We need a wide electric hand planer for carpenters who true up beams and slabs on site. The narrow ones leave ridges that have to be sanded out. It must take the 170 x 35 x 3 mm blades that dealers already stock and cut their full width, at least 1.5 mm deep in one pass. The depth is set by hand without tools, readable to a quarter millimetre, and each reading should mean one depth only. At zero, soles and edges should lie within 0.1 mm of one plane. Pushed at 10 m/min, the knife marks should be no more than 0.5 mm apart. Blades get changed on site with a hand key.

It goes in a case of 600 x 280 x 180 mm inside, cord aside, and must weigh less than 10 kg. People lean on it with about 100 N on the front hand and 150 N on the rear, and it will fall 1 m off a trestle sooner or later. It runs on 230 V, often from small generators, so no more than 1,500 W. Site earths can't be trusted, so it has to be double insulated. Apart from the cutting mouth, no opening may let a 12 mm test finger reach a blade or a live part. Our extraction hoses need a port 45 mm inside and 52 mm outside.

Plan on 12,000 a year. It's a middle-priced professional tool: cost matters, but not ahead of flat work. We're a power-tool maker and can pay for dies and moulds at that number. We don't wind motors, though, and assembly is by hand at benches with screwdrivers and small presses.

The designer's answer:

**What the numbers ask for**

At 10 m/min the tool moves 167 mm/s. Marks 0.5 mm apart need 333 cuts a second. One blade would have to turn at 20,000 rpm and would need a counterweight. Two blades need 10,000 rpm and balance each other. I aim for 15,000 rpm without load, which gives 500 cuts a second and marks 0.33 mm apart, and leaves room for the motor to slow in the cut.

A series motor of 1,200 W input stays under the generator limit. It runs at about 19,500 rpm, so the drum needs a reduction of 1.3.

**The motor behind the drum, with a belt at the side**

A motor in line with the drum is the simplest drive, but it doesn't fit. The drum's shaft is 214 mm long, which leaves 66 mm of the 280 mm case, and the field with its coils alone takes 83 mm. So the motor lies behind and above the drum, with the axes 103 mm apart.

A single gear pair at that distance would need a 116 mm wheel on the drum, whose axis is only 28 mm above the sole. A ribbed belt on 20 and 26 mm pulleys fits. It runs at 20.4 m/s (π x 0.020 m x 325 rev/s), so even the full 1,200 W is only 59 N of pull. An elastic belt keeps its own tension and needs no tensioner. The pulleys screw onto their shafts, with thread hands that the working torque tightens.

**Holding blades at 15,000 rpm**

The edges sweep a 56 mm circle and stand 1 mm out of a 54 mm drum. Spin drives each 128 g blade outward along its seat with about 2.0 kN (0.128 kg x 1,571² x 0.0064 m). An aluminium drum on a steel shaft would be lighter, but it adds a joint and puts the blade threads in soft metal. I make drum and journals in one piece of C45 steel.

Six M6 bolts and an aluminium plate clamp each blade. I estimate 3.8 kN of friction against 2.6 kN of spin and cutting load, still to be tested. Two headed screws under each blade stand in windows in it. They move the edge both ways and catch the blade if it slips.

**One casting for flatness**

A separate rear base would be easier to cast, but its joint would sit between the sole and the drum's bearings. Frame and rear sole are therefore one die casting in aluminium A380, milled after casting. The rear sole is 168 mm wide and runs inside the 170 mm cut. The sides beside it stay 2.5 mm up, above the uncut wood.

The cutter slides in from the belt side with its bearing plate already on it. The plate lands on two dowels and closes the opening.

**Depth from the front hand**

A hinged front shoe would tilt and ride on one edge. Mine slides straight up on an 18 mm stem, with a pin in a slot against twisting. The front knob turns on the stem's M12 thread, so one piece is both grip and setting.

The hand's 100 N reaches the timber through the shoe. The spring that takes up the thread's play must be stronger than that. With 3 mm wire, a 30 mm mean diameter and four working coils it gives 7.6 N/mm (81,500 x 3⁴ / (8 x 30³ x 4)). From 66 mm free length to 37 mm fitted that is 220 N at zero, and 233 N at full depth. The same force presses the knob on its washer, and that friction has to hold the setting. Whether it does so under vibration and a twisting hand is to be tested.

Full depth ends where the shoe's socket meets the frame's sleeve, at 1.6 mm. Zero ends where the knob's insert meets a washer on the stem's tip.

The 1.75 mm pitch puts quarter-millimetre ticks exactly a seventh of a turn apart. It also means that 2 mm of travel would take 411 degrees, and the index would pass zero again at 1.75 mm. An M14 thread of 2 mm pitch would bring that range down to one turn, but would leave 1.5 mm of wall in the 17 mm insert where M12 leaves 2.5 mm. I keep M12, and the frame's sleeve stops the shoe at 1.6 mm, or 329 degrees.

**Chips, air and fingers**

The blades throw chips up the front wall. A tongue strips them off the drum, slanted ribs turn them sideways, and a scroll leads them to the port on the far side. The scroll's floor and a lip in the chip cover stand between a finger and the blades.

The fan draws air in at the brush end and along the windings. Part of it goes through the scroll and helps the chips out.

**Mains beside an aluminium frame**

The motor sits in a housing of flame-retardant glass-filled nylon, and its shaft is insulated up to both bearings. At the brush end, 9 mm and a nylon washer part the commutator from the bearing. The switch and leads lie in nylon handle halves, with a partition over the frame's metal lug.

The handle is fixed at both ends. Held at the front alone, 150 N about 115 mm behind the screws would make 17 N m, or 690 N on each of two screws 25 mm apart.

**Making 12,000 a year**

- Frame, shoe, bearing plate, bearing cover, motor bracket and belt cover are die cast. That asks for draft, even walls and 0.5 mm of stock on machined faces. The belt cover needs no machining.
- Housing, chip and rear covers, handle halves and fan are moulded in glass-filled nylon, with walls mostly 2.5 to 4.5 mm.
- The clamp plates are cut from an extrusion, and the knob is pressed in phenolic round a brass insert.
- Drum, stem and pulleys are turned from bar.
- Field, armature, brushes, bearings, blades, belt, switch, cord guard and standard screws are bought.

**Order of assembly**

1. Screw the guide plate and the far bearing cover to the frame.
2. Build the cutter with its bearings and pulley, slide it in and screw down its plate.
3. Screw on the motor housing, then fit field, baffle, armature with its bracket, and brushes.
4. Roll on the belt and close its cover.
5. Fit the dial. Try knob, stem and shoe in the frame with a 1.50 mm knob washer and plain screws, measure the step between the soles at zero, and change to the washer that takes it up and to screws with thread lock. Then glue on the knob's cap, lower knob and stem through the frame, and press up the shoe with packing and spring. Turn the index to zero and tighten the screw in the sole.
6. Wire the switch in one handle half and close the other over it.
7. Fit the chip cover and rear cover.

**Check against the brief**

- *Blades and width:* width met, 170 mm. The spacing of bolts and setting screws still has to be checked against the slots of the stocked blades.
- *Depth:* travel met, 1.6 mm, set by hand, with ticks every 0.25 mm up to 1.5 mm. Whether the motor pulls the full width at 1.5 mm is to be tested.
- *One reading, one depth:* met. Full depth is 329 degrees from zero, 31 short of a full turn.
- *Zero within 0.1 mm:* not shown. It is right at nominal size, but five sizes in the chain scatter by an estimated 0.1 mm together. The stem's 0.03 mm play over 58 mm of guide moves the toe's corners, 129 mm from the stem, another 0.067 mm. One knob washer for all would leave 0.17 mm. So the washer is picked from five thicknesses, 1.40 to 1.60 mm in 0.05 mm steps, in a trial fit before the knob's cap is glued on, which leaves 0.025 + 0.067 = 0.092 mm. The soles' flatness and the setting of the edges come on top, so the stem needs a closer fit, and the sum has to be redone with all of them.
- *Knife marks:* 0.33 mm without load. To be tested in the cut, where the drum must hold 10,000 rpm.
- *Blade change:* missed. One 4 mm key fits clamp bolts and setting screws, but there is no drum lock, so the drum must be steadied. By hand that risks cut fingers, so it needs a locking pin that springs clear when released. Its place has to be worked out: it must hold the drum both where the bolts and where the setting screws face the mouth, and a knock must not drive it into the running drum.
- *Case:* met, 526 x 243 x 150 mm over screw heads and port.
- *Mass:* met, 8.8 kg.
- *Hand loads and 1 m fall:* to be tested. At zero depth the spring must beat the front hand's 100 N and the tool's whole weight, 100 + 86 = 186 N. Its 7.6 x 29 = 220 N leave 34 N for its own scatter. With 55 mm free length it would have only 38 N left above the hand. If more of the weight than that rested on the shoe, the thread's play would open and the cut would deepen by that much. The price of the longer spring is a stiffer knob.
- *Power:* met, 1,200 W at 230 V.
- *Double insulation and test finger:* to be tested. I estimate that the finger stops 2.8 mm short of the blades.
- *Hose port:* met, 45 and 52 mm.
- *Bench assembly, bought motor:* the motor is bought and the benches do most of the work, but the cutter also needs a balancing machine. That stays open: the buyer has to be asked whether to install one or have the cutters balanced outside.
- *Price:* not costed.

Two more weak spots remain. The armature's first whirl is estimated near 20,500 rpm when the nylon is warm and damp, only 5 per cent above running speed, so the first samples need a run-up test. The usual 20 per cent clear, or 23,400 rpm, is missed. Shaft and seats together need (23,400 / 20,500)² = 1.3 times the stiffness. Before the samples are made, it has to be calculated how much thicker the webs and bridge round the far bearing must be to give that in warm, damp nylon. And the brushes sit under the rear cover, so changing them means taking that cover off first.

The model that follows doesn't have these changes yet:

- Holding up release: drum lock, bearing seat, closer stem fit.

design.py (build123d, millimetres) builds the pieces and their assembly, and ends with product, the parts list, where each made piece names the folder of its shop programs. Its other words: bodies: what moves as one, the first standing still; joins: how the copies of a body hold; joints: a tree, each at 0 in the pose drawn; holds_by: the pair that keeps a setting, or hand, or load; stops: copies that meet at the end of a range; couples: gears, screws, belts and cables; followers: pushed along until they touch; springs: their two ends; cables: drawn only; order: each copy with the way it comes from, and how far; show: about six seconds of the product at work; in_place: wound, tied or threaded where it sits; carries: the load of its use; yearly: how many are made in a year; spec: the ratings, loads, sizes and flows of such a product. Part 1 of 2:

FILE: design.py
"""Corded hand planer, 170 mm wide: a belt drives a two-blade drum between a long rear sole and a front shoe that a knob lifts."""
import functools
import math

from build123d import *


# An outline is a list of corners (x, y, radius), counter-clockwise. Side pieces are drawn as seen from the belt side, their z toward it.
SIDE = Plane.XZ.location
WALL, SHELL, STOCK = 3, 2.5, 0.5  # walls of the frame and of the covers; machining stock
SOLE, SOLE_T, RELIEF = 85, 4.5, 2.5  # half width, thickness; the sides stay above uncut wood
TRACK = SOLE - 1  # the rear sole runs inside the cut
SEAM, CHEEK, FAR_WALL, FAR_FACE = 76.5, 98, 87.5, 94.5  # from the middle: seats of the covers, seat of the belt cover, far wall
LEDGE, RIM, SHOE_TOP = 54, 16, 9  # heights
DECK_AT, DECK_SLOPE, DECK_END = (52, 68.5), 12.5, 243  # the slanted top
PITCH = {4: 0.7, 5: 0.8, 6: 1.0, 8: 1.25, 10: 1.5, 12: 1.75}  # metric coarse threads, ISO 261

# Frame
NOSE = [(21, 69, 5), (15.5, 0, 650), (21, -69, 5), (190, -74, 0), (190, 74, 0)]
SHOULDER = [(10, 31.5), (108, 72.5), 194]  # arc of the nose, and where it runs into the deck
PLATFORM = [(38, 43.5, 4), (34.5, 0, 200), (38, -43.5, 4), (198, -49.5, 0), (198, 49.5, 0)]
LUG_X, PILLAR_X, CHAMBER_X, WINDOW_X, PLATE_END = 137, 157.5, 166, 177, 260
PILLAR_IN = 78
FRONT_LIP, REAR_LIP = 195, 231  # the mouth
TONGUE, HOOD_Z, SCROLL_R = (197, 55), 59, 17  # a tongue strips the chips off the drum; behind it a scroll leads them to the port
DEFLECTORS, DEFLECTOR_Z, DEFLECTOR_SKEW = [30 * k - 62 for k in range(4)], 88, 28  # slanted ribs under the roof turn them that way
REAR_SOLE = [(REAR_LIP, -TRACK, 0), (522, -TRACK, 5), (531, 0, 650), (522, TRACK, 5), (REAR_LIP, TRACK, 0)]
TUB = [(DECK_END, -71.5, 0), (512, -71.5, 2), (518, 0, 700), (512, 71.5, 2), (DECK_END, 71.5, 0)]
TUB_TOP = [(530, 17.5, 0), (440, 21, 900), (357, 26, 2), (350, 19.5, 2), (240, 19.5, 0)]
RIB_TOP = [(530, 18.5, 0), (470, 12, 400), (385, 18, 100), (240, 17, 0)]
RIB_PITCH, CROSS_RIBS = 29.5, (305, 412)
TAIL_HOLES, TAIL_BOSS = [(519, y) for y in (-57, 57)], [(-7.5, -5.5, 0), (5.5, -5.5, 5.4), (5.5, 5.5, 5.4), (-7.5, 5.5, 0)]
FENCE_HOLES = [(143.5, 20.5), (351.5, 18.5)]  # M5, for the edge fence and the stand
FEET, FOOT_Z = [(x, y) for x in (274, 336) for y in (-57, 57)], 9  # motor housing on the frame

# Depth setting
STEM_X, STEM_D, STEM_THREAD, DEPTH = 105.5, 18, 12, 1.6  # less than one turn of the thread, so that each reading means one depth
STEM_PITCH = PITCH[STEM_THREAD]
SOCKET_TOP, SLEEVE_D, KNOB_SEAT, WASHER_T = 22, 25, 84.5, 1.5  # the washer is picked from 1.4 to 1.6 in steps of 0.05
SLEEVE_Z = SOCKET_TOP + DEPTH  # the shoe's socket meets the frame's sleeve at full depth
SPRING_D, SPRING_WIRE, SPRING_TOP = 33, 3, 46  # drawn as fitted; 66 long when free
# A countersunk screw in the sole clamps the stem in its socket. Slackened, it lets knob and stem turn together until the index stands on zero.
FOOT_THREAD, FOOT_HOLE, FOOT_SINK, SINK_DEPTH = (8, 15), 9, 17.9, 0.5  # thread and its depth; ISO 10642 head
# At zero the knob's insert meets a washer on the stem's tip, so that the spring keeps pressing the knob on its seat.
TIP_THREAD, STOP_WASHER = (6, 11), (6.4, 18, 1.6)  # ISO 7093
PIN_GRIP = 0.03  # reamed so much under an ISO 2338 m6 pin
GUIDE_X, GUIDE_D, GUIDE_Z, GUIDE_T, GUIDE_SCREWS = 50, 8, 24, 2, [(35, y) for y in (-20, 20)]
SHOE = [(6, SOLE, 5), (-1.5, 0, 800), (6, -SOLE, 5), (PILLAR_X - 1, -SOLE, 1), (PILLAR_X - 1, -77, 1), (FRONT_LIP, -77, 0), (FRONT_LIP, SOLE, 0)]
PACKING_HALF = [(21, -69, 5), (LUG_X, -72.5, 2), (LUG_X, -84.5, 1), (PILLAR_X - 1.5, -84.5, 1), (PILLAR_X - 1.5, -76, 1), (CHAMBER_X, -76, 1)]
PACKING = [(15.5, 0, 650), *PACKING_HALF, *((x, -y, r) for x, y, r in PACKING_HALF[::-1])]
PACKING_T = 9  # free; the frame squeezes it to 7 at zero depth and to 5.4 at full depth
KNOB_D, KNOB_H, FLUTES, CAP_D, DISH_D = 64, 56, 8, 55, 33
WASHER_D, WASHER_HOLE = 37, 13
INSERT_D, INSERT_H = 17, 16
ZERO_AT, TICKS, TICK_STEP, TICK_R, TICK_SIZE = 110, 7, 0.25, 25.5, (9, 1.5)  # the dial
LABEL_T, TICK_DEPTH, RIVET_D, RIVET_IN = 0.8, 0.3, 2, 4
SCALE_SIZE, SCALE_HOLE, NAME_SIZE, NAME_X = (73, 80), 39, (62, 127), 232

# Cutter; across the drum, x runs along a blade's seat and y stands on it
CUT_R, DRUM_R, SEAT_H = 28, 27, 13  # the edges stand 1 out of the drum
DRUM = (213, CUT_R)
BLADE_L, BLADE_W, BLADE_T, BEVEL, BLADE_SHIFT = 170, 35, 3, 40, -0.3
EDGE = math.sqrt(CUT_R**2 - SEAT_H**2)
HEEL, BREAKER, GULLET, GULLET_D = EDGE - BLADE_W - 1, 22.5, (29, 4.5), 20
BOLT_X, BOLTS, BOLT_THREAD = 6, [29 * (k - 2.5) for k in range(6)], (6, 11)
BOLT_SLOT, REGRIND = (9, 6.4), 2  # at the end of its slots a new blade still clears both lips
CLAMP_L, CLAMP_FRONT, CLAMP_T, CLAMP_HOLE, CLAMP_SINK = BLADE_L - 2, 20.5, 4.5, 6.4, 11
# The setting screws lie under the seat and face the gullet. Their heads stand in windows of the blade: they move it both ways, and keep it from flying out.
SETTERS, SET_H, SET_X, SET_FLOOR, SET_SINK = (-58, 58), SEAT_H - 3.5, 11, 9.5, 12
SET_THREAD, SET_L, SET_HEAD, SET_SOCKET, SET_WINDOW = (5, 13), 12, (10.5, 3.5), (4, 2.2), (9, 3.6)
BALANCE_AT, BALANCE_ANGLE, BALANCE_HOLE = (-75, 75), 142, (5, 3)

# Drive
MOTOR = (308, 67)
B6201, B6200 = (12, 32, 10), (10, 30, 9)  # ball bearings 6201 and 6200, ISO 15; rubbing seals would not bear the speed; C3 play, for the tight fit of both rings
NEAR_SEAT, LEAD_IN = B6201[1] - 0.02, 0.5  # N7 for the 6201
NEAR_BEARING, DRUM_FAR_BEARING, MOTOR_FAR_BEARING = 86, 88.7, 78  # inner faces, from the middle
PULLEY_Z, SHAFT_END = NEAR_BEARING + B6201[2], 116
DRUM_PULLEY, MOTOR_PULLEY = (26, 10), (20, 8)  # diameter, thread
PULLEY_L, HUB_D, HUB_L, RIM_END, HEXAGON = 22, 17, 3, 18.4, 14
HUB_BORE, HUB_DEPTH = 11, 5.5  # centres a pulley on its shaft
GROOVE_DEPTH, GROOVE_ROOT, GROOVE_ANGLE = 2.1, 0.5, 40  # belt section PJ, ISO 9982
GROOVES = [(HUB_L + RIM_END) / 2 + 2.34 * (k - 2.5) for k in range(6)]
FIELD_D, FIELD_SPAN, FIELD_SCREWS = 78, (-25, 30), [(0, -33.5), (0, 33.5)]
FIELD_RIBS = (15, 115, 175, 225, 285)  # the leads come down between the first two, and reach both coils from there
FIELD_SEAT, BAFFLE_Z, BAFFLE_T, EYE_D = FIELD_D + 0.05, 60, 2, 50
FAN_D, FAN_Z, FAN_BORE, MOTOR_FLOOR = 76, 76, 16.5, MOTOR_FAR_BEARING + B6200[2] + 0.3
OUTLETS, VANES = [286 + 10 * k for k in range(5)], [69.5 + 10 * k for k in range(4)]  # cooling air leaves under the fan, and through the bracket to blow the chips out
BULKHEAD, BRIDGE, BRUSH_SEAT, BRUSH_SCREWS = 48, 73, 54, [(x, y) for x in (-29, 29) for y in (-10.5, 10.5)]
COMMUTATOR, INSULATOR_T = (28, -69, -50), 2.5  # 9 of air and an insulating washer part it from the bearing
RUBBER_PIN, RUBBER_PIN_AT = (4, 8), (MOTOR[0], MOTOR[1] + B6200[1] / 2 + 1.4)  # keeps that bearing's outer ring from creeping in the warm nylon

# Covers
BACK = [(310, 21, 150), (349, 26, 10), (362, 72, 55), (335, 119, 25), (275, 118, 80)]
COVER_BOTTOM, COVER_FRONT, COVER_SPLIT = LEDGE + 1, (167, 171), PLATE_END + 1
BRACKET_SCREWS, BRACKET_SEAT = [(181, 77.5), (274, 97), (334.5, 106.5), (344.5, 35)], 13
BOSS_D, SPIGOT, SPIGOT_D, SPIGOT_PLAY = 9.6, 2.5, 9.4, 0.1
PLATE = [(164, RELIEF, 2), (250, RELIEF, 4), (PLATE_END, 11, 4), (PLATE_END, LEDGE + 0.5, 2), (164, LEDGE + 0.5, 2)]
PLATE_SCREWS, PLATE_SEAT, DOWELS = [(170, 8.5), (170, 45.5), (254, 17), (254, 46)], 9.5, [(170, 27), (254, 31.5)]
DOWEL_SLOT, BLADE_WAY = (5, 4.02), 63  # the way for the blades' ends lies level with the bearing
BELT_COVER = [(188, 3.5, 10), (223, 3, 80), (280, 23.5, 200), (326, 49, 15), (327.5, 68, 25), (313, 92, 10), (246, 66.5, 300), (188.5, 37.5, 10)]
BELT_COVER_H, BELT_SCREW, BELT_PIN = 23, (232.5, 33), (187.5, 24)
SLOT_AT, SLOT_ANGLE, SLOT_ARC, SLOT_STEP, SLOT_SIZE = (257, 58), 24.5, 1000, 1.48, (21.5, 4)
PORT, PORT_END, PORT_D, PORT_BORE = (219, 77.5), 119.5, 52, 45  # extraction port, 45 inside and 52 outside
CHIP_COVER_H, REAR_COVER_H = 22, 28
FINGER_LIP = (TONGUE[0] - 1.5, 80)  # its top; the chips from the blades' ends fly over it
CHIP_SCREWS, REAR_SCREWS, FAR_SEAT = [BRACKET_SCREWS[0], (252.5, 62)], [(279, 44), (340, 90)], 14
POST_TOP = CHIP_SCREWS[1][1] + 7
PILOT_D, PILOT_L, EAR_T, EARS = 38, 6, 3.5, [(-25, 0), (25, 0)]  # far bearing cover

# Handle
HANDLE = [(268.5, 117.8, 2), (316, 119.3, 15), (326, 123, 15), (374, 123, 4), (416, 33, 10), (416, 16.5, 4), (454.5, 16.5, 4), (454.5, 44, 15), (402.5, 149.5, 14), (284.5, 149.5, 6)]
HANDLE_W, LUG_W, GRIP_ANGLE = 16, 3, 25  # half widths
GRIP = Location((*HANDLE[3][:2], 0), GRIP_ANGLE)  # x across the grip from its front, y up along it
FRONT_SCREWS, FOOT_SCREWS, GRIP_SCREWS = [(284, 126), (309, 126)], [(424.5, 25), (446.5, 25)], [(364, 132), (438, 65.5)]
BUTTON, TRIGGER_SPAN, TRIGGER_W, TRIGGER_TRAVEL = (387, 132.5), (86, 121.5), 8, 6
SWITCH, SUPPRESSOR, SWITCH_W = (11.5, 31, -48, 8), (333, 351, 126.5, 137.5), 11.5  # in the grip, and in the bridge
INLET_X = (SWITCH[0] + SWITCH[1]) / 2  # the cord's cores enter the switch's lower end, behind the trigger's way
STRIP_W, STRIP_T, HOOK = 6, 1, 3
CORD_D, GUARD_D, CORD_Z, COLLAR_X, CLAMP_X, CLAMP_H, CLAMP_PITCH = 8, 16, 47.5, 441, 430, 6.5, 17
GUARD_PATH = [(458, CORD_Z), (478, 46.5), (498, 49), (512, 58), (517.5, 74), (513.5, 94), (508.5, 112), (507, 131)]
STRAP_PATH = [(513, 103, 3), (511, 113, 9), (505, 110, 9), (501.5, 100, 6), (504, 89, 0), (506.5, 78, 0), (501.5, 60, 0), (499, 55, 0)]
LEAD_HOLE = (296.5, 8)
PARTITION_Z = 33  # second insulation between the leads and the frame's lug


def tan(degrees):
    return math.tan(math.radians(degrees))


def deck_z(x):
    return DECK_AT[1] + (x - DECK_AT[0]) * tan(DECK_SLOPE)


def on_deck(x):
    return Location((x, 0, deck_z(x)), (0, -DECK_SLOPE, 0))


def box(x0, x1, y0, y1, r=0):
    return [(x0, y0, r), (x1, y0, r), (x1, y1, r), (x0, y1, r)]


def moved(corners, inset):
    """Each corner as (point, way in, way out, radius) once the sides are moved in by inset: one number, or one a side."""
    points = [Vector(x, y) for x, y, _ in corners]
    ways = [(b - a).normalized() for a, b in zip(points, points[1:] + points[:1])]
    insets = inset if isinstance(inset, list) else [inset] * len(corners)
    for k, (_, _, r) in enumerate(corners):
        a, b, before, after = ways[k - 1], ways[k], insets[k - 1], insets[k]
        turn = a.cross(b).Z
        yield points[k] + (b * before - a * after) / turn, a, b, r and max(r - math.copysign(1, turn) * (before + after) / 2, 0.4 * r)


def outline(corners, inset=0, z=0):
    turns = [(p - a * (t := r * tan(a.get_angle(b) / 2)), a, p + b * t, r) for p, a, b, r in moved(corners, inset)]
    edges = []
    for (start, way, end, r), following in zip(turns, turns[1:] + turns[:1]):
        if r:
            edges.append(Edge.make_tangent_arc(start, way, end))
        edges.append(Edge.make_line(end, following[0]))
    return Pos(0, 0, z) * Wire(edges)


def lofted(corners, *levels, ruled=True):
    """A solid through the outline at each level (z, inset)."""
    return Solid.make_loft([outline(corners, inset, z) for z, inset in levels], ruled)


def block(corners, z0, z1, draft=1.5, inset=0):
    """The outline at z0, narrowing toward z1."""
    return lofted(corners, (z0, inset), (z1, inset + abs(z1 - z0) * tan(draft)))


def across(corners, y0, y1, inset=0):
    """A side outline, run straight from y0 to y1."""
    return Solid.extrude(SIDE * Face(outline(corners, inset, -y0)), (0, y1 - y0, 0))


def peg(at, d, z0, z1, draft=1.5):
    """A round boss or hole, d across at z0, narrowing toward z1."""
    plane, h = Plane((*at, z0), z_dir=(0, 0, z1 - z0)), abs(z1 - z0)
    return Solid.make_cone(d / 2, d / 2 - h * tan(draft), h, plane) if draft else Solid.make_cylinder(d / 2, h, plane)


def rib(a, b, t, tip, root, draft=1):
    """A rib from a to b, t thick at the height of its tip."""
    run = Vector(b) - Vector(a)
    return Location((*a, 0), math.degrees(math.atan2(run.Y, run.X))) * block(box(0, run.length, -t / 2, t / 2), tip, root, -draft)


def cross_hole(at, d, y0, y1):
    return SIDE * peg(at, d, -y0, -y1, 0)


def tap_drill(d):
    return round(d - PITCH[d] + 0.01, 1)


def blind_thread(d, depth):
    """A tapped hole down from z = 0, with the drilled hole under it."""
    return peg((0, 0), d, 0, -depth, 0) + peg((0, 0), tap_drill(d), 0, -depth - 3 * PITCH[d], 0)


def lead_in(at, d, z):
    """The chamfer at the mouth of a bore that runs up from z."""
    return peg(at, d + 2 * LEAD_IN, z, z + 2 * LEAD_IN, 45)


def hexagon(flats, z0, z1):
    return Solid.extrude(Face(Wire.make_polygon([Vector(flats / math.sqrt(3), 0, z0).rotate(Axis.Z, 60 * k) for k in range(6)])), (0, 0, z1 - z0))


def rounded(solid, radius, side=-1):
    """The solid with the edges of its top (or, side 0, its bottom) rounded."""
    return solid.fillet(radius, solid.faces().sort_by(Axis.Z)[side].edges())


def turned(*points):
    """A solid of revolution about z through points (r, z)."""
    return Solid.revolve(Face(Wire.make_polygon([(r, 0, z) for r, z in points])), 360, Axis.Z)


def about(centre, points):
    return [(centre[0] + x, centre[1] + y) for x, y in points]


def rivet_spots(size):
    return [(i * (size[0] / 2 - RIVET_IN), j * (size[1] / 2 - RIVET_IN)) for i in (-1, 1) for j in (-1, 1)]


RIVETS = [on_deck(x) * Pos(*p) for x, size in ((STEM_X, SCALE_SIZE), (NAME_X, NAME_SIZE)) for p in rivet_spots(size)]
FRONT_CORNER = (COVER_FRONT[1], deck_z(COVER_FRONT[1]), 10)
MOTOR_BAY = [(COVER_SPLIT + 1, 23, 8), *BACK, (COVER_SPLIT, deck_z(COVER_SPLIT), 0)]
BRACKET = [(COVER_FRONT[0], COVER_BOTTOM, 4), (COVER_SPLIT, COVER_BOTTOM, 1), (COVER_SPLIT, 23, 8), *BACK, FRONT_CORNER]
CHIP_COVER = [(COVER_FRONT[0] - 0.5, 50, 7), (PLATE_END, 50, 4), (PLATE_END, deck_z(PLATE_END), 0), FRONT_CORNER]
REAR_COVER = [(PLATE_END + 0.6, 23, 8), *BACK, (PLATE_END + 0.6, deck_z(PLATE_END), 0)]
HOOD = [(*TONGUE, 0), (TONGUE[0] + 7.5, HOOD_Z, 18), (REAR_LIP + 1, HOOD_Z, 0), (REAR_LIP + 1, 130, 0), (TONGUE[0], 130, 0)]
SCROLL = [(TONGUE[0], TONGUE[1] + SHELL, 0), (TONGUE[0] + 7, HOOD_Z + SHELL, 20), (DECK_END + 0.4, HOOD_Z + SHELL, SCROLL_R)]
CHUTE = [*SCROLL, *((x, deck_z(x) - SHELL, r) for x, r in ((DECK_END - SHELL, 9), (TONGUE[0], 0)))]


# Frame

def back_x(z):
    """The leaning back of the chamber."""
    return DECK_END + (deck_z(DECK_END) - z) * tan(3.35)


def under_roof(wall=0):
    """All that lies under the arc of the nose and the deck, ahead of the chamber's back."""
    front, middle, join = *SHOULDER[:2], (SHOULDER[2], deck_z(SHOULDER[2]))
    rim = Wire([Edge.make_three_point_arc(front, middle, join), *Wire.make_polygon([join, (DECK_END, deck_z(DECK_END)), (back_x(-9), -9), (front[0], -9), front], close=False).edges()])
    return Solid.extrude(Pos(0, -100, -wall * 1.05) * SIDE * Face(rim), (0, 200, 0))


def nose(wall=0):
    """The sloping nose, the knob's platform and the two lugs; with a wall, the room in them."""
    def leaning(z, z0, front, sides):
        return z, [wall + (z - z0) * tan(a) for a in (front, front, sides, 0, sides)]

    def soft(solid):
        foot, back = solid.bounding_box().min.Z, solid.bounding_box().max.X
        top = solid.faces().filter_by(lambda f: f.normal_at().Z > 0.8)[0]
        return solid if wall else solid.fillet(2, [e for e in top.edges() if e.center().X < back - 0.1 and e.center().Z > foot])

    slope = lofted(NOSE, leaning(-STOCK, RIM, 13, 3), leaning(105, RIM, 13, 3)) & under_roof(wall)
    platform = lofted(PLATFORM, leaning(40, 40, 26, 5), leaning(105, 40, 26, 5)) & on_deck(STEM_X) * Solid.make_box(400, 200, 100, Plane((-200, -100, -100 - wall)))
    half = PILLAR_IN if wall else SOLE + 0.3
    lugs = across([(LUG_X - 0.5, -9, 0), (CHAMBER_X, -9, 0), (CHAMBER_X, 52.5, 0), (LUG_X + 0.5, 33, 4)], -90, 90, wall) & block(box(0, 200, -half, half), -STOCK, 60, 1)
    return soft(slope.solid()).fuse(soft(platform.solid()), lugs)

@functools.cache
def frame_outside():
    """The casting as the cover die forms it."""
    with BuildPart() as frame:
        add(nose())
        add(peg((STEM_X, 0), 37, KNOB_SEAT + STOCK, 70, -2))
        # walls round the drum, with stock on both sides
        add(block(box(PILLAR_X, PLATE_END, -SOLE - 1.4, FAR_FACE + 1.4, 2), -STOCK, LEDGE, 1) & under_roof())
        cheek = [(PILLAR_X - 6, -65, 0), (PILLAR_X + 3, -SEAM - 1.7, 5), (PLATE_END, -SEAM - 1.7, 0)]  # blends into the nose
        add(lofted([*cheek, *((x, -y, r) for x, y, r in cheek[::-1])], (40, 0), (115, [6, 1.3, 0, 1.3, 6, 7])) & under_roof())
        add(block(box(DECK_END, PLATE_END + 0.5, -SOLE - 1.4, 1 - PILLAR_IN, 1.5), -STOCK, LEDGE, 1))
        add(block(box(DECK_END - 1, PLATE_END, SEAM - 7.5, SEAM + 1.7, 1.5), 0, POST_TOP, 1))
        # rear sole, with a sloping flange and a ribbed tub
        add(lofted(REAR_SOLE, (-STOCK, 0), (SOLE_T, 0.2), (SOLE_T + 2.5, [13, 9, 9, 13, 0.3])))
        add(block(TUB, 1, 30) & across([(240, 0, 0), (530, 0, 0), *TUB_TOP], -SOLE, SOLE))
        add(block(TUB, SOLE_T, 30, -1.5, SHELL + 0.8) - under_roof(), mode=Mode.SUBTRACT)
        rows = [RIB_PITCH * (k - 1.5) for k in range(4)]
        ribs = [rib((DECK_END, y), (520, y), 2, 19, 2) for y in rows] + [rib((x, -70), (x, 70), 2, 11, 2) for x in CROSS_RIBS]
        ribs += [peg((x, y), 5, 19, 2, -1.5) for y in rows for x in (CROSS_RIBS[1], 513.5 - y * y / 1400)]  # pads for the ejectors
        add(ribs[0].fuse(*ribs[1:]) & across([(240, 0, 0), (530, 0, 0), *RIB_TOP], -SOLE, SOLE) & block(TUB, 1, 30, 1.5, 1))
        add([Pos(*p) * block(TAIL_BOSS, 17.5, 2, -1.5) for p in TAIL_HOLES])
        add([peg(p, 15, FOOT_Z, 2, -3) for p in FEET])
        add([peg(p, 5.5, 17.5, 6) for p in TAIL_HOLES], mode=Mode.SUBTRACT)
        # posts for the fence, lug for the handle
        x, z = FENCE_HOLES[1]
        post = across([(x - 5.3, 0, 0), (x + 5.3, 0, 0), (x + 4.7, z + 5, 4.5), (x - 4.7, z + 5, 4.5)], -SOLE, SOLE)
        add([post & block(box(x - 9, x + 9, *ys), -STOCK, 30, 1) for ys in ((0.1 - TRACK, -67), (67, TRACK - 0.1))])
        (x0, z), (x1, _) = FOOT_SCREWS
        add(block(box(x0 - 4.2, x1 + 4.2, -LUG_W + 0.1, LUG_W - 0.1, 1), z + 5.5, 2, -1))
    return frame.part


@functools.cache
def chamber_back():  # the room behind the drum and over the rear lip, which narrows toward the far wall
    corners = [(REAR_LIP, 1.3, 0), (REAR_LIP + 6, SOLE_T, 6), (DECK_END + 3.5, SOLE_T + 0.3, 5), (DECK_END, HOOD_Z + 9.5, 3), (REAR_LIP, HOOD_Z, 0)]
    return SIDE * lofted(corners, (SOLE + 3, 0), (-FAR_WALL, [1.6, 1.6, 1.6, 1.6, 0]))

@functools.cache
def chute():  # the room in the scroll, which widens toward the port
    return SIDE * lofted(CHUTE, (-SEAM - 3, 0), (SEAM + 3, [1.5, 1.5, 1.5, 1.5, 0]))


def lug_holes():  # cored from the far side
    return [SIDE * peg(p, 4.9, -LUG_W - 1, LUG_W + 1, 2) for p in FOOT_SCREWS]


@functools.cache
def frame_casting():
    with BuildPart() as rooms:
        add(nose(WALL) & block(box(0, CHAMBER_X - 3.5, -90, 90), -STOCK, 110, 1))
        add(peg((STEM_X, 0), 32, 70, KNOB_SEAT - 3.5, 3))
        add(lofted(box(CHAMBER_X, REAR_LIP, -PILLAR_IN, FAR_WALL + 1), (-STOCK, 0), (115, [2, 0, 2, 2])) & under_roof(WALL))
        add(lofted(box(WINDOW_X, REAR_LIP, -95, 0), (-STOCK, 0), (115, [0, 0, 0, 2])) & under_roof(WALL))
        add([block(box(0, PILLAR_X, -99, 99), -STOCK, RIM), lofted(box(0, WINDOW_X, -PILLAR_IN, FAR_WALL + 1), (-STOCK, 0), (RIM, 2 * (RIM + STOCK) / 115.5))])
        add([block(box(0, REAR_LIP, -99, 99), -STOCK, RELIEF, 0), *(block(box(0, PLATE_END + 5, *ys), -STOCK, RELIEF) for ys in ((-99, -TRACK - 0.2), (SOLE, 99)))])
        # the scroll's floor over the drum, and the ribs that turn the chips
        add([across(HOOD, -99, 99), *(rib((CHAMBER_X - 2, y), (TONGUE[0] - 3, y + DEFLECTOR_SKEW), 2, DEFLECTOR_Z, 100, 3) for y in DEFLECTORS)], mode=Mode.SUBTRACT)
        # the stem's sleeve and its ribs, on which the spring bears; bosses for the guide plate, pads for the covers' screws
        add(peg((STEM_X, 0), SLEEVE_D, SLEEVE_Z - STOCK, 90, -1), mode=Mode.SUBTRACT)
        ribs = rib((STEM_X, -75), (STEM_X, 75), 2, SPRING_TOP, 100) + rib((40, 0), (CHAMBER_X - 2, 0), 2, SPRING_TOP, 100)
        add(ribs, mode=Mode.SUBTRACT)
        add([peg(p, 8, GUIDE_Z, 50, -1.5) for p in GUIDE_SCREWS], mode=Mode.SUBTRACT)
        add([block(box(CHAMBER_X, 186, *ys, 2), LEDGE - 5, 105, -1) for ys in ((-90, 7 - SEAM), (SEAM - 7, 90))], mode=Mode.SUBTRACT)
        add([peg((STEM_X, 0), STEM_D - 0.7, SLEEVE_Z - 1, KNOB_SEAT + STOCK, 1), *(peg(p, 10.5, -STOCK, SOLE_T, 4) for p in FEET)])
        add([Pos(FENCE_HOLES[1][0], y) * block(box(-2.6, 2.6, -6, 6, 2), -STOCK, 13, 3) for y in (-75.5, 75.5)])
    with BuildPart() as frame:
        add(frame_outside())
        add([rooms.part, chamber_back(), chute(), *lug_holes()], mode=Mode.SUBTRACT)
    return frame.part


FRAME_HOLES = {  # side: (where, thread, from, to), all through their wall
    -1: [(p, 4, SOLE, PILLAR_IN - 2) for p in PLATE_SCREWS] + [(BRACKET_SCREWS[0], 5, SEAM, SEAM - 9)],
    1: [(p, 4, FAR_FACE, FAR_WALL - 1) for p in about(DRUM, EARS)] + [(p, 5, SEAM, SEAM - 9) for p in CHIP_SCREWS],
}
for side, holes in FRAME_HOLES.items():
    holes += [(FENCE_HOLES[0], 5, SOLE, PILLAR_IN - 2), (FENCE_HOLES[1], 5, SOLE, 66)]


def make_frame():
    with BuildPart() as frame:
        add(frame_casting())
        split(bisect_by=Plane.XY)
        add([peg((STEM_X, 0), 40, KNOB_SEAT, KNOB_SEAT + 2, 0), peg((STEM_X, 0), SLEEVE_D + 2, SLEEVE_Z - 1, SLEEVE_Z, 0)], mode=Mode.SUBTRACT)
        for side, face in ((-1, SOLE), (1, FAR_FACE)):
            add([across(box(150, 270, z, 120), side * y, side * 110) for z, y in ((-1, face), (LEDGE, SEAM))], mode=Mode.SUBTRACT)
            add([cross_hole(p, d, side * a, side * b) for p, d, a, b in FRAME_HOLES[side]], mode=Mode.SUBTRACT)
        holes = [peg((STEM_X, 0), STEM_D, SLEEVE_Z - 1, KNOB_SEAT, 0), cross_hole(DRUM, PILOT_D, SOLE, FAR_FACE)]
        holes += [cross_hole(p, 4 - PIN_GRIP, -SOLE, 2 - PILLAR_IN) for p in DOWELS]
        holes += [peg(p, 5.5, 0, FOOT_Z, 0) for p in FEET] + [place * peg((0, 0), RIVET_D, 1, -5, 0) for place in RIVETS if place.position.X < DECK_END]
        holes += [under(p, GUIDE_Z) * blind_thread(4, 8) for p in GUIDE_SCREWS]
        add(holes, mode=Mode.SUBTRACT)
    return frame.part


# Depth setting

@functools.cache
def shoe_outside():
    with BuildPart() as shoe:
        add(lofted(SHOE, (-STOCK, 0), (SOLE_T, 0.2)))
        add(lofted([*SHOE[:3], (LUG_X + 4, -SOLE, 0), (LUG_X + 4, SOLE, 0)], (SOLE_T, 0.2), (SOLE_T + 2.5, [14, 14, 13, 0.3, 13])))
        add(block(PACKING, SHOE_TOP, 2, -1.5))
        add(block(PACKING, SHOE_TOP, SOLE_T, 3, 3.5), mode=Mode.SUBTRACT)
        # ribs, on which the spring stands, the stem's socket and the guide pin's boss
        ribs = [rib((20, y), (CHAMBER_X - 1, y), 2.2, SHOE_TOP, 2, 2) for y in (-36, 0, 36)] + [rib((x, -68), (x, 68), 2.2, SHOE_TOP, 2, 2) for x in (GUIDE_X, STEM_X)]
        ribs += [Location((STEM_X, 0, 0), a) * rib((-20, 0), (20, 0), 2.2, SHOE_TOP, 2, 2) for a in (45, 135)]
        add(ribs + [peg((STEM_X, 0), SLEEVE_D, SOCKET_TOP + STOCK, 2, -1.5), peg((GUIDE_X, 0), 14, 15, 2, -1.5)])
        # ramp that turns the chips upward
        add(across([(178.5, 2, 0), (189, 2, 0), (182.5, 10, 8), (181.5, 20, 1), (179, 20, 1)], -80, 90) & block(SHOE, 2, 25, 1.5, 0.5))
        add(across([(FRONT_LIP, 1.5, 0), (FRONT_LIP + 1, 1.5, 0), (FRONT_LIP + 1, 6, 0), (FRONT_LIP - 7, 6, 0)], -90, 90), mode=Mode.SUBTRACT)
        add([peg((STEM_X, 0), STEM_D - 0.8, SOCKET_TOP + STOCK, SHOE_TOP + STOCK, 2.5), peg((STEM_X, 0), FOOT_HOLE - 0.6, SHOE_TOP + STOCK, -STOCK, 2), peg((GUIDE_X, 0), GUIDE_D - 1, 15, -STOCK)], mode=Mode.SUBTRACT)
    return shoe.part


def shoe_casting():  # the countersink is cored
    return shoe_outside() - peg((STEM_X, 0), FOOT_SINK + 1, -STOCK, 6, 45)


def make_shoe():
    with BuildPart() as shoe:
        add(shoe_casting())
        split(bisect_by=Plane.XY)
        split(bisect_by=Plane.XY.offset(SOCKET_TOP), keep=Keep.BOTTOM)
        add([peg((STEM_X, 0), STEM_D, SHOE_TOP, SOCKET_TOP, 0), peg((STEM_X, 0), FOOT_HOLE, 0, SHOE_TOP, 0), peg((STEM_X, 0), FOOT_SINK + 2 * SINK_DEPTH, 0, 6, 45)], mode=Mode.SUBTRACT)
        add(peg((GUIDE_X, 0), GUIDE_D - PIN_GRIP, 0, 15, 0), mode=Mode.SUBTRACT)
    return shoe.part


STEM_TOP, STEM_NECK, STEM_R = KNOB_SEAT + WASHER_T + INSERT_H, KNOB_SEAT - DEPTH - 0.5, (STEM_D - 0.03) / 2
STEM = [(STEM_R - 0.6, SHOE_TOP), (STEM_R, SHOE_TOP + 0.6), (STEM_R, STEM_NECK - 1), (STEM_R - 1, STEM_NECK),
        (STEM_THREAD / 2, STEM_NECK), (STEM_THREAD / 2, STEM_TOP - 1.2), (STEM_THREAD / 2 - 1.2, STEM_TOP)]
STEM_RELIEF = (9.4, STEM_NECK, STEM_NECK + 4)


def make_stem():
    root, low, high = STEM_RELIEF
    with BuildPart() as stem:
        add(turned((0, SHOE_TOP), *STEM, (0, STEM_TOP)))
        add(Pos(0, 0, low) * make_ring(root, STEM_D, high - low), mode=Mode.SUBTRACT)
        add([under((0, 0), SHOE_TOP) * blind_thread(*FOOT_THREAD), Pos(0, 0, STEM_TOP) * blind_thread(*TIP_THREAD)], mode=Mode.SUBTRACT)
    return stem.part


GUIDE = [(29, -26, 4), (41, -26, 4), (GUIDE_X + 10, -11, 4), (GUIDE_X + 10, 11, 4), (41, 26, 4), (29, 26, 4)]
GUIDE_SLOT = (11, GUIDE_D + 0.15)


def make_guide_plate():
    with BuildPart() as plate:
        with BuildSketch():
            add(Face(outline(GUIDE)))
            with Locations((GUIDE_X, 0)):
                SlotOverall(*GUIDE_SLOT, mode=Mode.SUBTRACT)
            with Locations(*GUIDE_SCREWS):
                Circle(2.25, mode=Mode.SUBTRACT)
        extrude(amount=GUIDE_T)
    return plate.part


PACKING_HOLES = [((STEM_X, 0), SPRING_D + 3), ((GUIDE_X, 0), 14.5)]


def make_packing():
    with BuildPart() as packing:
        with BuildSketch():
            add(Face(outline(PACKING)))
            for at, d in PACKING_HOLES:
                with Locations(at):
                    Circle(d / 2, mode=Mode.SUBTRACT)
        extrude(amount=PACKING_T)
    return packing.part


KNOB_BELLY, KNOB_CHIN, KNOB_WAIST, CAP_SEAT, CAP_BORE = 37, 30, 6, KNOB_H - 5, 50


@functools.cache
def knob_outside():
    with BuildPart() as knob:
        with BuildSketch(Plane.XZ):
            with BuildLine():
                Polyline((27, KNOB_CHIN), (20, KNOB_CHIN), (17.5, KNOB_CHIN - 2), (16.5, 20), (12.7, KNOB_WAIST), (18.5, 1.5), (18.5, 0), (0, 0), (0, KNOB_H - 3), (28.5, KNOB_H - 3))
                TangentArc((28.5, KNOB_H - 3), (30.5, KNOB_H - 5.5), tangent=(11, -3))
                ThreePointArc((30.5, KNOB_H - 5.5), (31.5, KNOB_BELLY + 8), (KNOB_D / 2, KNOB_BELLY))
                TangentArc((KNOB_D / 2, KNOB_BELLY), (27, KNOB_CHIN), tangent=(0, -1))
            make_face()
        revolve()
        add([peg((0, 0), CAP_D + 0.5, KNOB_H - 3, CAP_SEAT, 1), peg((0, 0), CAP_BORE, CAP_SEAT, CAP_SEAT - 7, 1)], mode=Mode.SUBTRACT)
        # cored from above, under the cap
        add(turned((0, INSERT_H), (STOP_WASHER[1] / 2 + 0.8, INSERT_H), (13, KNOB_BELLY + 0.5), (22, KNOB_BELLY + 1.5), (CAP_BORE / 2 - 0.5, CAP_SEAT - 7), (0, CAP_SEAT - 7)), mode=Mode.SUBTRACT)
    return knob.part


def knob_pressing():
    with BuildPart() as knob:
        add(knob_outside())
        with PolarLocations(KNOB_D / 2 + 7, FLUTES):
            add(Pos(0, 0, KNOB_BELLY) * Rot(0, 9, 0) * peg((0, 0), 20, -15, 20, 0), mode=Mode.SUBTRACT)
        add(peg((0, 0), INSERT_D, 0, INSERT_H, 0), mode=Mode.SUBTRACT)
    return knob.part


INDEX, INDEX_SIZE = Location((15.6, 0, 3.75), (0, 38, 0)), (2, 0.6)


def make_knob():
    return knob_pressing() - INDEX * peg((0, 0), INDEX_SIZE[0], 1, -INDEX_SIZE[1], 0)


def make_knob_washer():
    return make_ring(WASHER_HOLE, WASHER_D, WASHER_T)


def make_knob_cap():
    with BuildPart() as cap:
        with BuildSketch(Plane.XZ):
            with BuildLine():
                r, skirt = CAP_D / 2, CAP_BORE / 2 - 0.05
                ring, hollow = (DISH_D / 2, KNOB_H - CAP_SEAT), (DISH_D / 2, KNOB_H - CAP_SEAT - 2.2)
                Polyline(ring, (r - 0.1, 2.1), (r, 0), (skirt, 0), (skirt - 0.1, -5), (skirt - 1.8, -5), (skirt - 2, 1), hollow)
                TangentArc((0, 1.5), hollow, tangent=(1, 0))
                Line((0, 1.5), (0, 3.7))
                TangentArc((0, 3.7), ring, tangent=(1, 0))
            make_face()
        revolve()
    return cap.part


def make_knob_insert():
    with BuildPart() as insert:
        add(peg((0, 0), INSERT_D, 0, INSERT_H, 0))
        add(peg((0, 0), STEM_THREAD, 0, INSERT_H, 0), mode=Mode.SUBTRACT)
    return insert.part


TICK_ANGLES = [ZERO_AT - k * 360 * TICK_STEP / STEM_PITCH for k in range(TICKS)]


def make_nameplate(size=NAME_SIZE):
    with BuildPart() as plate:
        with BuildSketch():
            RectangleRounded(*size, 1.5)
            with Locations(*rivet_spots(size)):
                Circle(RIVET_D / 2 + 0.2, mode=Mode.SUBTRACT)
        extrude(amount=LABEL_T)
    return plate.part


def make_scale_plate():
    with BuildPart() as plate:
        add(make_nameplate(SCALE_SIZE))
        Hole(SCALE_HOLE / 2)
        with BuildSketch(Plane.XY.offset(LABEL_T)):
            with Locations(*(Rot(0, 0, a) * Pos(TICK_R, 0) for a in TICK_ANGLES)):
                SlotOverall(*TICK_SIZE)
        extrude(amount=-TICK_DEPTH, mode=Mode.SUBTRACT)
    return plate.part


# Cutter

ON_SEAT = Plane((0, SEAT_H, BLADE_SHIFT), x_dir=(0, 0, 1), z_dir=(0, 1, 0)).location  # x along the drum, y toward the edge
IN_GULLET = Plane((0, SET_H, BLADE_SHIFT), x_dir=(0, 0, 1), z_dir=(1, 0, 0)).location  # x along the drum, z toward the edge
HALVES = [Rot(0, 0, 0), Rot(0, 0, 180)]
# The cutter is spun with its blades and plates, which are paired by weight, and drilled near each end until it runs within G6.3 (ISO 21940); here all holes have one depth
BALANCE = [h * Rot(0, 0, BALANCE_ANGLE) * Plane.YZ.location * Pos(0, z, DRUM_R) for h in HALVES for z in BALANCE_AT]
BODY = (BLADE_SHIFT - BLADE_L / 2, BLADE_SHIFT + BLADE_L / 2)
PULLEY_SEAT, CENTRE_HOLE = (HUB_BORE - 0.02, PULLEY_Z - 0.5, PULLEY_Z + HUB_DEPTH - 1), 3.4
SHAFT = [  # diameter, from, to: journal, collar, body, collar, journal, pulley's seat, relief, thread
    (B6200[0] + 0.005, -DRUM_FAR_BEARING - B6200[2], -DRUM_FAR_BEARING), (15, -DRUM_FAR_BEARING, BODY[0]), (2 * DRUM_R, *BODY), (17, BODY[1], NEAR_BEARING),
    (B6201[0] + 0.005, NEAR_BEARING, PULLEY_SEAT[1]), PULLEY_SEAT, (7.8, PULLEY_SEAT[2], PULLEY_SEAT[2] + 3), (DRUM_PULLEY[1], PULLEY_SEAT[2] + 3, SHAFT_END)]


def make_drum():
    """One piece with its journals, turned between centres."""
    with BuildPart() as drum:
        add([peg((0, 0), d, a, b, 0) for d, a, b in SHAFT])
        ends = drum.edges().filter_by(GeomType.CIRCLE).sort_by(Axis.Z)
        chamfer([ends[0], ends[-1]], 1)
        add([place * turned((0, 0), (CENTRE_HOLE * tan(30), 0), (0, -CENTRE_HOLE)) for place in (under((0, 0), SHAFT[0][1]), Pos(0, 0, SHAFT_END))], mode=Mode.SUBTRACT)
        with BuildSketch(), PolarLocations(0, 2):
            add(Face(outline(box(HEEL, 30, SEAT_H, 30))))  # seat
            add(Face(outline(box(BREAKER, 30, GULLET[1], 30))))  # lip that breaks the chip
            with Locations(GULLET):
                Circle(GULLET_D / 2)
        extrude(amount=BLADE_L, both=True, mode=Mode.SUBTRACT)
        add([h * ON_SEAT * Pos(x, BOLT_X) * blind_thread(*BOLT_THREAD) for h in HALVES for x in BOLTS], mode=Mode.SUBTRACT)
        add([h * IN_GULLET * Pos(x, 0, SET_FLOOR) * (blind_thread(*SET_THREAD) + peg((0, 0), SET_SINK, 0, DRUM_R, 0)) for h in HALVES for x in SETTERS], mode=Mode.SUBTRACT)
        add([place * peg((0, 0), BALANCE_HOLE[0], 1, -BALANCE_HOLE[1], 0) for place in BALANCE], mode=Mode.SUBTRACT)
    return drum.part


def clamp_section():
    """Fills the seat out to the drum's circle; its heel stands against the drum."""
    with BuildSketch() as section:
        with Locations((0, -SEAT_H - BLADE_T)):
            Circle(DRUM_R)
        add(Face(outline(box(HEEL, CLAMP_FRONT, 0, DRUM_R))), mode=Mode.INTERSECT)
    return section.sketch


def make_clamp_plate():
    with BuildPart() as plate:
        extrude(Plane.YZ * clamp_section(), CLAMP_L / 2, both=True)
        add([peg((x, BOLT_X), d, z, DRUM_R, 0) for x in BOLTS for d, z in ((CLAMP_HOLE, 0), (CLAMP_SINK, CLAMP_T))], mode=Mode.SUBTRACT)
    return plate.part

SET_BLANK, SET_NECK = SET_THREAD[0] - 0.65 * PITCH[SET_THREAD[0]], 1  # the thread is rolled up from this diameter, and ends short of the head


def make_setting_screw():
    (head, high), (key, depth), r = SET_HEAD, SET_SOCKET, SET_THREAD[0] / 2
    with BuildPart() as screw:
        add(turned((0, -SET_L), (r, -SET_L), (r, -SET_NECK), (SET_BLANK / 2, -SET_NECK), (SET_BLANK / 2, 0), (head / 2, 0), (head / 2, high), (0, high)))
        add(hexagon(key, high - depth, high), mode=Mode.SUBTRACT)
    return screw.part


@functools.cache
def bearing_cover_outside():  # as cast; z runs outward from the far wall
    with BuildPart() as cover:
        add([peg((0, 0), PILOT_D + 4, -STOCK, EAR_T), peg((0, 0), 35, EAR_T, 6, 10)])
        add(block([(-31, -5, 5), (0, -17, 5), (31, -5, 5), (31, 5, 4), (0, 17, 5), (-31, 5, 4)], -STOCK, EAR_T, 3))
    return cover.part


COVER_FLOOR = DRUM_FAR_BEARING + B6200[2] + 0.3 - FAR_FACE


def bearing_cover_casting():
    with BuildPart() as cover:
        add([bearing_cover_outside(), peg((0, 0), PILOT_D + 1.2, -STOCK, -PILOT_L - STOCK)])
        add([peg((0, 0), B6200[1] - 0.8, -PILOT_L - STOCK, COVER_FLOOR - STOCK, 2), peg((0, 0), 24, 0, COVER_FLOOR + 0.7, 3)], mode=Mode.SUBTRACT)
        add([peg(p, 4.8, -STOCK, EAR_T, 2) for p in EARS], mode=Mode.SUBTRACT)
    return cover.part


def make_bearing_cover():
    with BuildPart() as cover:
        add(bearing_cover_casting())
        add(peg((0, 0), 70, 0, -10, 0) - turned((0, 0), (PILOT_D / 2 - 0.01, 0), (PILOT_D / 2 - 0.01, 0.5 - PILOT_L), (PILOT_D / 2 - 0.5, -PILOT_L), (0, -PILOT_L)), mode=Mode.SUBTRACT)
        add(peg((0, 0), B6200[1], -PILOT_L, COVER_FLOOR, 0), mode=Mode.SUBTRACT)
    return cover.part


# Belt side

PLATE_H, BELT_BOSS = CHEEK - SOLE, BELT_COVER_H - 7.5


@functools.cache
def plate_outside():
    with BuildPart() as plate:
        add(rounded(block(PLATE, -STOCK, PLATE_H), 1))
        add(peg(BELT_SCREW, 8.5, PLATE_H + BELT_BOSS, PLATE_H - 1, -1))
        add([peg(p, 8.8, PLATE_H, PLATE_SEAT, 3) for p in PLATE_SCREWS] + [peg(DRUM, 24.3, PLATE_H, PLATE_H - 3, 3)], mode=Mode.SUBTRACT)
    return plate.part

def plate_casting():
    with BuildPart() as room:
        add(block(PLATE, -STOCK, PLATE_H - SHELL, 2, SHELL))
        bosses = [peg(DRUM, 39, -STOCK, PLATE_H, -2), peg(BELT_PIN, 8, 3, PLATE_H, -2), rib((DOWELS[0][0], DRUM[1]), (PLATE_END, DRUM[1]), 2.2, 2, PLATE_H, 2)]
        bosses += [rib((x, z), (x, LEDGE if z > DRUM[1] else RELIEF), 9, -STOCK, PLATE_H, 2) for x, z in PLATE_SCREWS]
        add(bosses + [peg(p, 11.5, -STOCK, PLATE_H, -2) for p in PLATE_SCREWS] + [peg(p, 9, -STOCK, PLATE_H, -2) for p in DOWELS], mode=Mode.SUBTRACT)
        add([peg(DRUM, B6201[1] - 0.8, -STOCK, PULLEY_Z - SOLE - STOCK, 2), *(peg(p, 5, -STOCK, PLATE_SEAT, 1.5) for p in PLATE_SCREWS)])
    return plate_outside() - room.part


def make_bearing_plate():
    with BuildPart() as plate:
        add(plate_casting())
        split(bisect_by=Plane.XY)
        top = PLATE_H + BELT_BOSS
        add([block(box(DRUM[0] - BLADE_WAY / 2, DRUM[0] + BLADE_WAY / 2, 0, 60), 0, NEAR_BEARING - SOLE, 0), lead_in(DRUM, NEAR_SEAT, NEAR_BEARING - SOLE)], mode=Mode.SUBTRACT)
        holes = [peg(DRUM, NEAR_SEAT, 0, PULLEY_Z - SOLE, 0), peg(BELT_SCREW, 5, top, top - 12, 0), peg(BELT_SCREW, 4.2, top, top - 15, 0), peg(BELT_PIN, 4 - PIN_GRIP, 0, PLATE_H, 0)]
        add(holes + [peg(DOWELS[0], DOWEL_SLOT[1], 0, 7, 0)] + [peg(p, 3.8, 0, 8, 0) for p in DOWELS], mode=Mode.SUBTRACT)
        with BuildSketch(), Locations(DOWELS[1]):  # takes up the error in the dowels' distance
            SlotOverall(*DOWEL_SLOT)
        extrude(amount=7, mode=Mode.SUBTRACT)
    return plate.part


BRACKET_H, BRACKET_MOUTH = CHEEK - SEAM, NEAR_BEARING - SEAM - 1


def crowned(wall=0):
    """The bracket's body: a drafted wall, a round edge, and a wide bevel up to the belt cover's seat."""
    bevel = [1, 1, 2, 2, 14, 15, 15, 15, 20]
    sides = block(BRACKET, 0, BRACKET_H - 4 - wall, 6, wall)
    edge = (BRACKET_H - 4 - wall) * tan(6) + wall
    top = lofted(BRACKET, *((BRACKET_H - 4 - wall + 4 * h, [edge + b * f for b in bevel]) for h, f in ((0, 0), (0.35, 0.1), (0.7, 0.45), (1, 1))), ruled=False)
    return sides + top


@functools.cache
def bracket_outside():
    with BuildPart() as bracket:
        add(crowned())
        add([peg(p, 12, BRACKET_SEAT, BRACKET_H + 1, -3) for p in BRACKET_SCREWS] + [peg(MOTOR, 24.3, BRACKET_H, BRACKET_H - 3, 3)], mode=Mode.SUBTRACT)
    return bracket.part


def bracket_casting():
    seat = NEAR_BEARING - SEAM
    with BuildPart() as room:
        add(crowned(SHELL))
        bosses = [peg(MOTOR, 38, BRACKET_MOUTH, BRACKET_H, -2), *(peg(p, 13.5, 0, BRACKET_H, -2) for p in BRACKET_SCREWS)]
        bosses += [rib((COVER_SPLIT - 14, z), (COVER_SPLIT - 5, z), 2.2, 0, BRACKET_H, 2) for z in VANES]
        add(bosses + [rib(MOTOR, p, 2.2, seat + 1, BRACKET_H, 2) for p in BRACKET_SCREWS], mode=Mode.SUBTRACT)
        add([peg(MOTOR, B6201[1] - 0.8, 0, PULLEY_Z - SEAM - STOCK, 1.5), *(peg(p, 6, 0, BRACKET_SEAT, 1) for p in BRACKET_SCREWS)])
        add([peg(p, SPIGOT_D - 0.6, 0, SPIGOT - STOCK, 3) for p in BRACKET_SCREWS[1:]])
        add(block(box(DRUM[0] - 14, DRUM[0] + 14, LEDGE - 2, LEDGE + 7), 0, SOLE - SEAM + 1, 3))  # clears the drum
    return bracket_outside() - room.part


def make_bracket():
    with BuildPart() as bracket:
        add(bracket_casting())
        add([peg(MOTOR, NEAR_SEAT, 0, PULLEY_Z - SEAM, 0), lead_in(MOTOR, NEAR_SEAT, BRACKET_MOUTH), *(peg(p, SPIGOT_D + SPIGOT_PLAY, 0, SPIGOT, 0) for p in BRACKET_SCREWS[1:])], mode=Mode.SUBTRACT)
    return bracket.part


@functools.cache
def belt_cover_outside():
    with BuildPart() as cover:
        add([rounded(block(BELT_COVER, 0, BELT_COVER_H, 2), 4), block(BELT_COVER, 0, 1.5, 3, -0.8)])
        add([peg(BELT_SCREW, 18, BELT_COVER_H, BELT_COVER_H - 2, 25), peg(BELT_SCREW, 6, BELT_COVER_H, BELT_BOSS, 2)], mode=Mode.SUBTRACT)
        arc = Location((*SLOT_AT, 0), SLOT_ANGLE) * Pos(0, -SLOT_ARC)
        with BuildSketch(Plane.XY.offset(BELT_COVER_H)), Locations(*(arc * Rot(0, 0, k * SLOT_STEP) * Pos(0, SLOT_ARC) for k in range(-2, 3))):
            SlotOverall(*SLOT_SIZE)
        extrude(amount=-3, taper=4, mode=Mode.SUBTRACT)
    return cover.part


def make_belt_cover():
    boss = peg(BELT_SCREW, 18, BELT_COVER_H - 4, BELT_COVER_H, -20) + peg(BELT_SCREW, 8.8, BELT_BOSS, BELT_COVER_H, -3)
    with BuildPart() as cover:
        add(belt_cover_outside())
        add(rounded(block(BELT_COVER, 0, BELT_COVER_H - 2, 2, 2), 2) - boss, mode=Mode.SUBTRACT)
        add(block(box(BELT_PIN[0] - 4, BELT_PIN[0] + 4, BELT_PIN[1] - 2.2, BELT_PIN[1] + 2.2), 0, 3, 2), mode=Mode.SUBTRACT)
    return cover.part


def vee(r, z, root=GROOVE_ROOT, depth=GROOVE_DEPTH):
    """A groove's section under the radius r, as points (r, z)."""
    top = root / 2 + depth * tan(GROOVE_ANGLE / 2)
    return [(r, z - top), (r - depth, z - root / 2), (r - depth, z + root / 2), (r, z + top)]


def make_pulley(d, thread):
    with BuildPart() as pulley:
        add([peg((0, 0), HUB_D, 0, HUB_L, 0), peg((0, 0), d, HUB_L, RIM_END, 0), hexagon(HEXAGON, RIM_END, PULLEY_L)])
        Hole(thread / 2)
        add(peg((0, 0), HUB_BORE, 0, HUB_DEPTH, 0), mode=Mode.SUBTRACT)
        add([turned(*vee(d / 2, z)) for z in GROOVES], mode=Mode.SUBTRACT)
    return pulley.part


def make_drum_pulley():
    return make_pulley(*DRUM_PULLEY)


def make_motor_pulley():
    return make_pulley(*MOTOR_PULLEY)


# Motor

@functools.cache
def housing_outside():
    with BuildPart() as housing:
        add(across(MOTOR_BAY, -SEAM, SEAM))
        lip = [(x, deck_z(x) - drop, 0) for x, drop in ((DECK_END + 0.3, WALL), (COVER_SPLIT + 1, WALL), (COVER_SPLIT, 0), (DECK_END + 0.3, 0))]
        add(across(lip, -SEAM, SEAM))
        # end walls under the lip close the air duct and the chip cover against the gap behind the chamber
        for low, ys in ((LEDGE - 4, (-SEAM - 5, SHELL - SEAM)), (POST_TOP + 0.6, (SEAM - SHELL, SEAM + 5))):
            top = deck_z(DECK_END) - 1
            wall = across([(back_x(low) + 0.5, low, 0), (COVER_SPLIT + 1.2, low, 0), (COVER_SPLIT + 1.2, deck_z(COVER_SPLIT) - 1, 0), (back_x(top) + 0.5, top, 0)], -SEAM, SEAM)
            add(wall & block(box(200, 300, *ys), 116, low - 1, 0.7))
        (x0, z), (x1, _) = FRONT_SCREWS
        add(block(box(x0 - 4.7, x1 + 4.7, 0.1 - LUG_W, LUG_W - 0.1, 1), z + 5.5, 116, -1))
        add([peg(p, BOSS_D, FOOT_Z, 25, -1) for p in FEET])
        add([peg(p, 4.2, FOOT_Z, 22, 0.5) for p in FEET] + [peg(LEAD_HOLE, 8.5, 120, 112, 2)], mode=Mode.SUBTRACT)
    return housing.part


TO_WALL = [Location((*p, 0), a) for p, a in zip(BRACKET_SCREWS[1:], (180, 42, -38))]  # from each of the bracket's bosses


def bay_core(z0, z1, draft, wall):
    """The housing's inside, which narrows toward z1 and keeps its radii."""
    more = abs(z1 - z0) * tan(draft)
    return Solid.make_loft([outline(MOTOR_BAY, wall, z0), outline([(x, y, r and r + more) for x, y, r in MOTOR_BAY], wall + more, z1)], True)
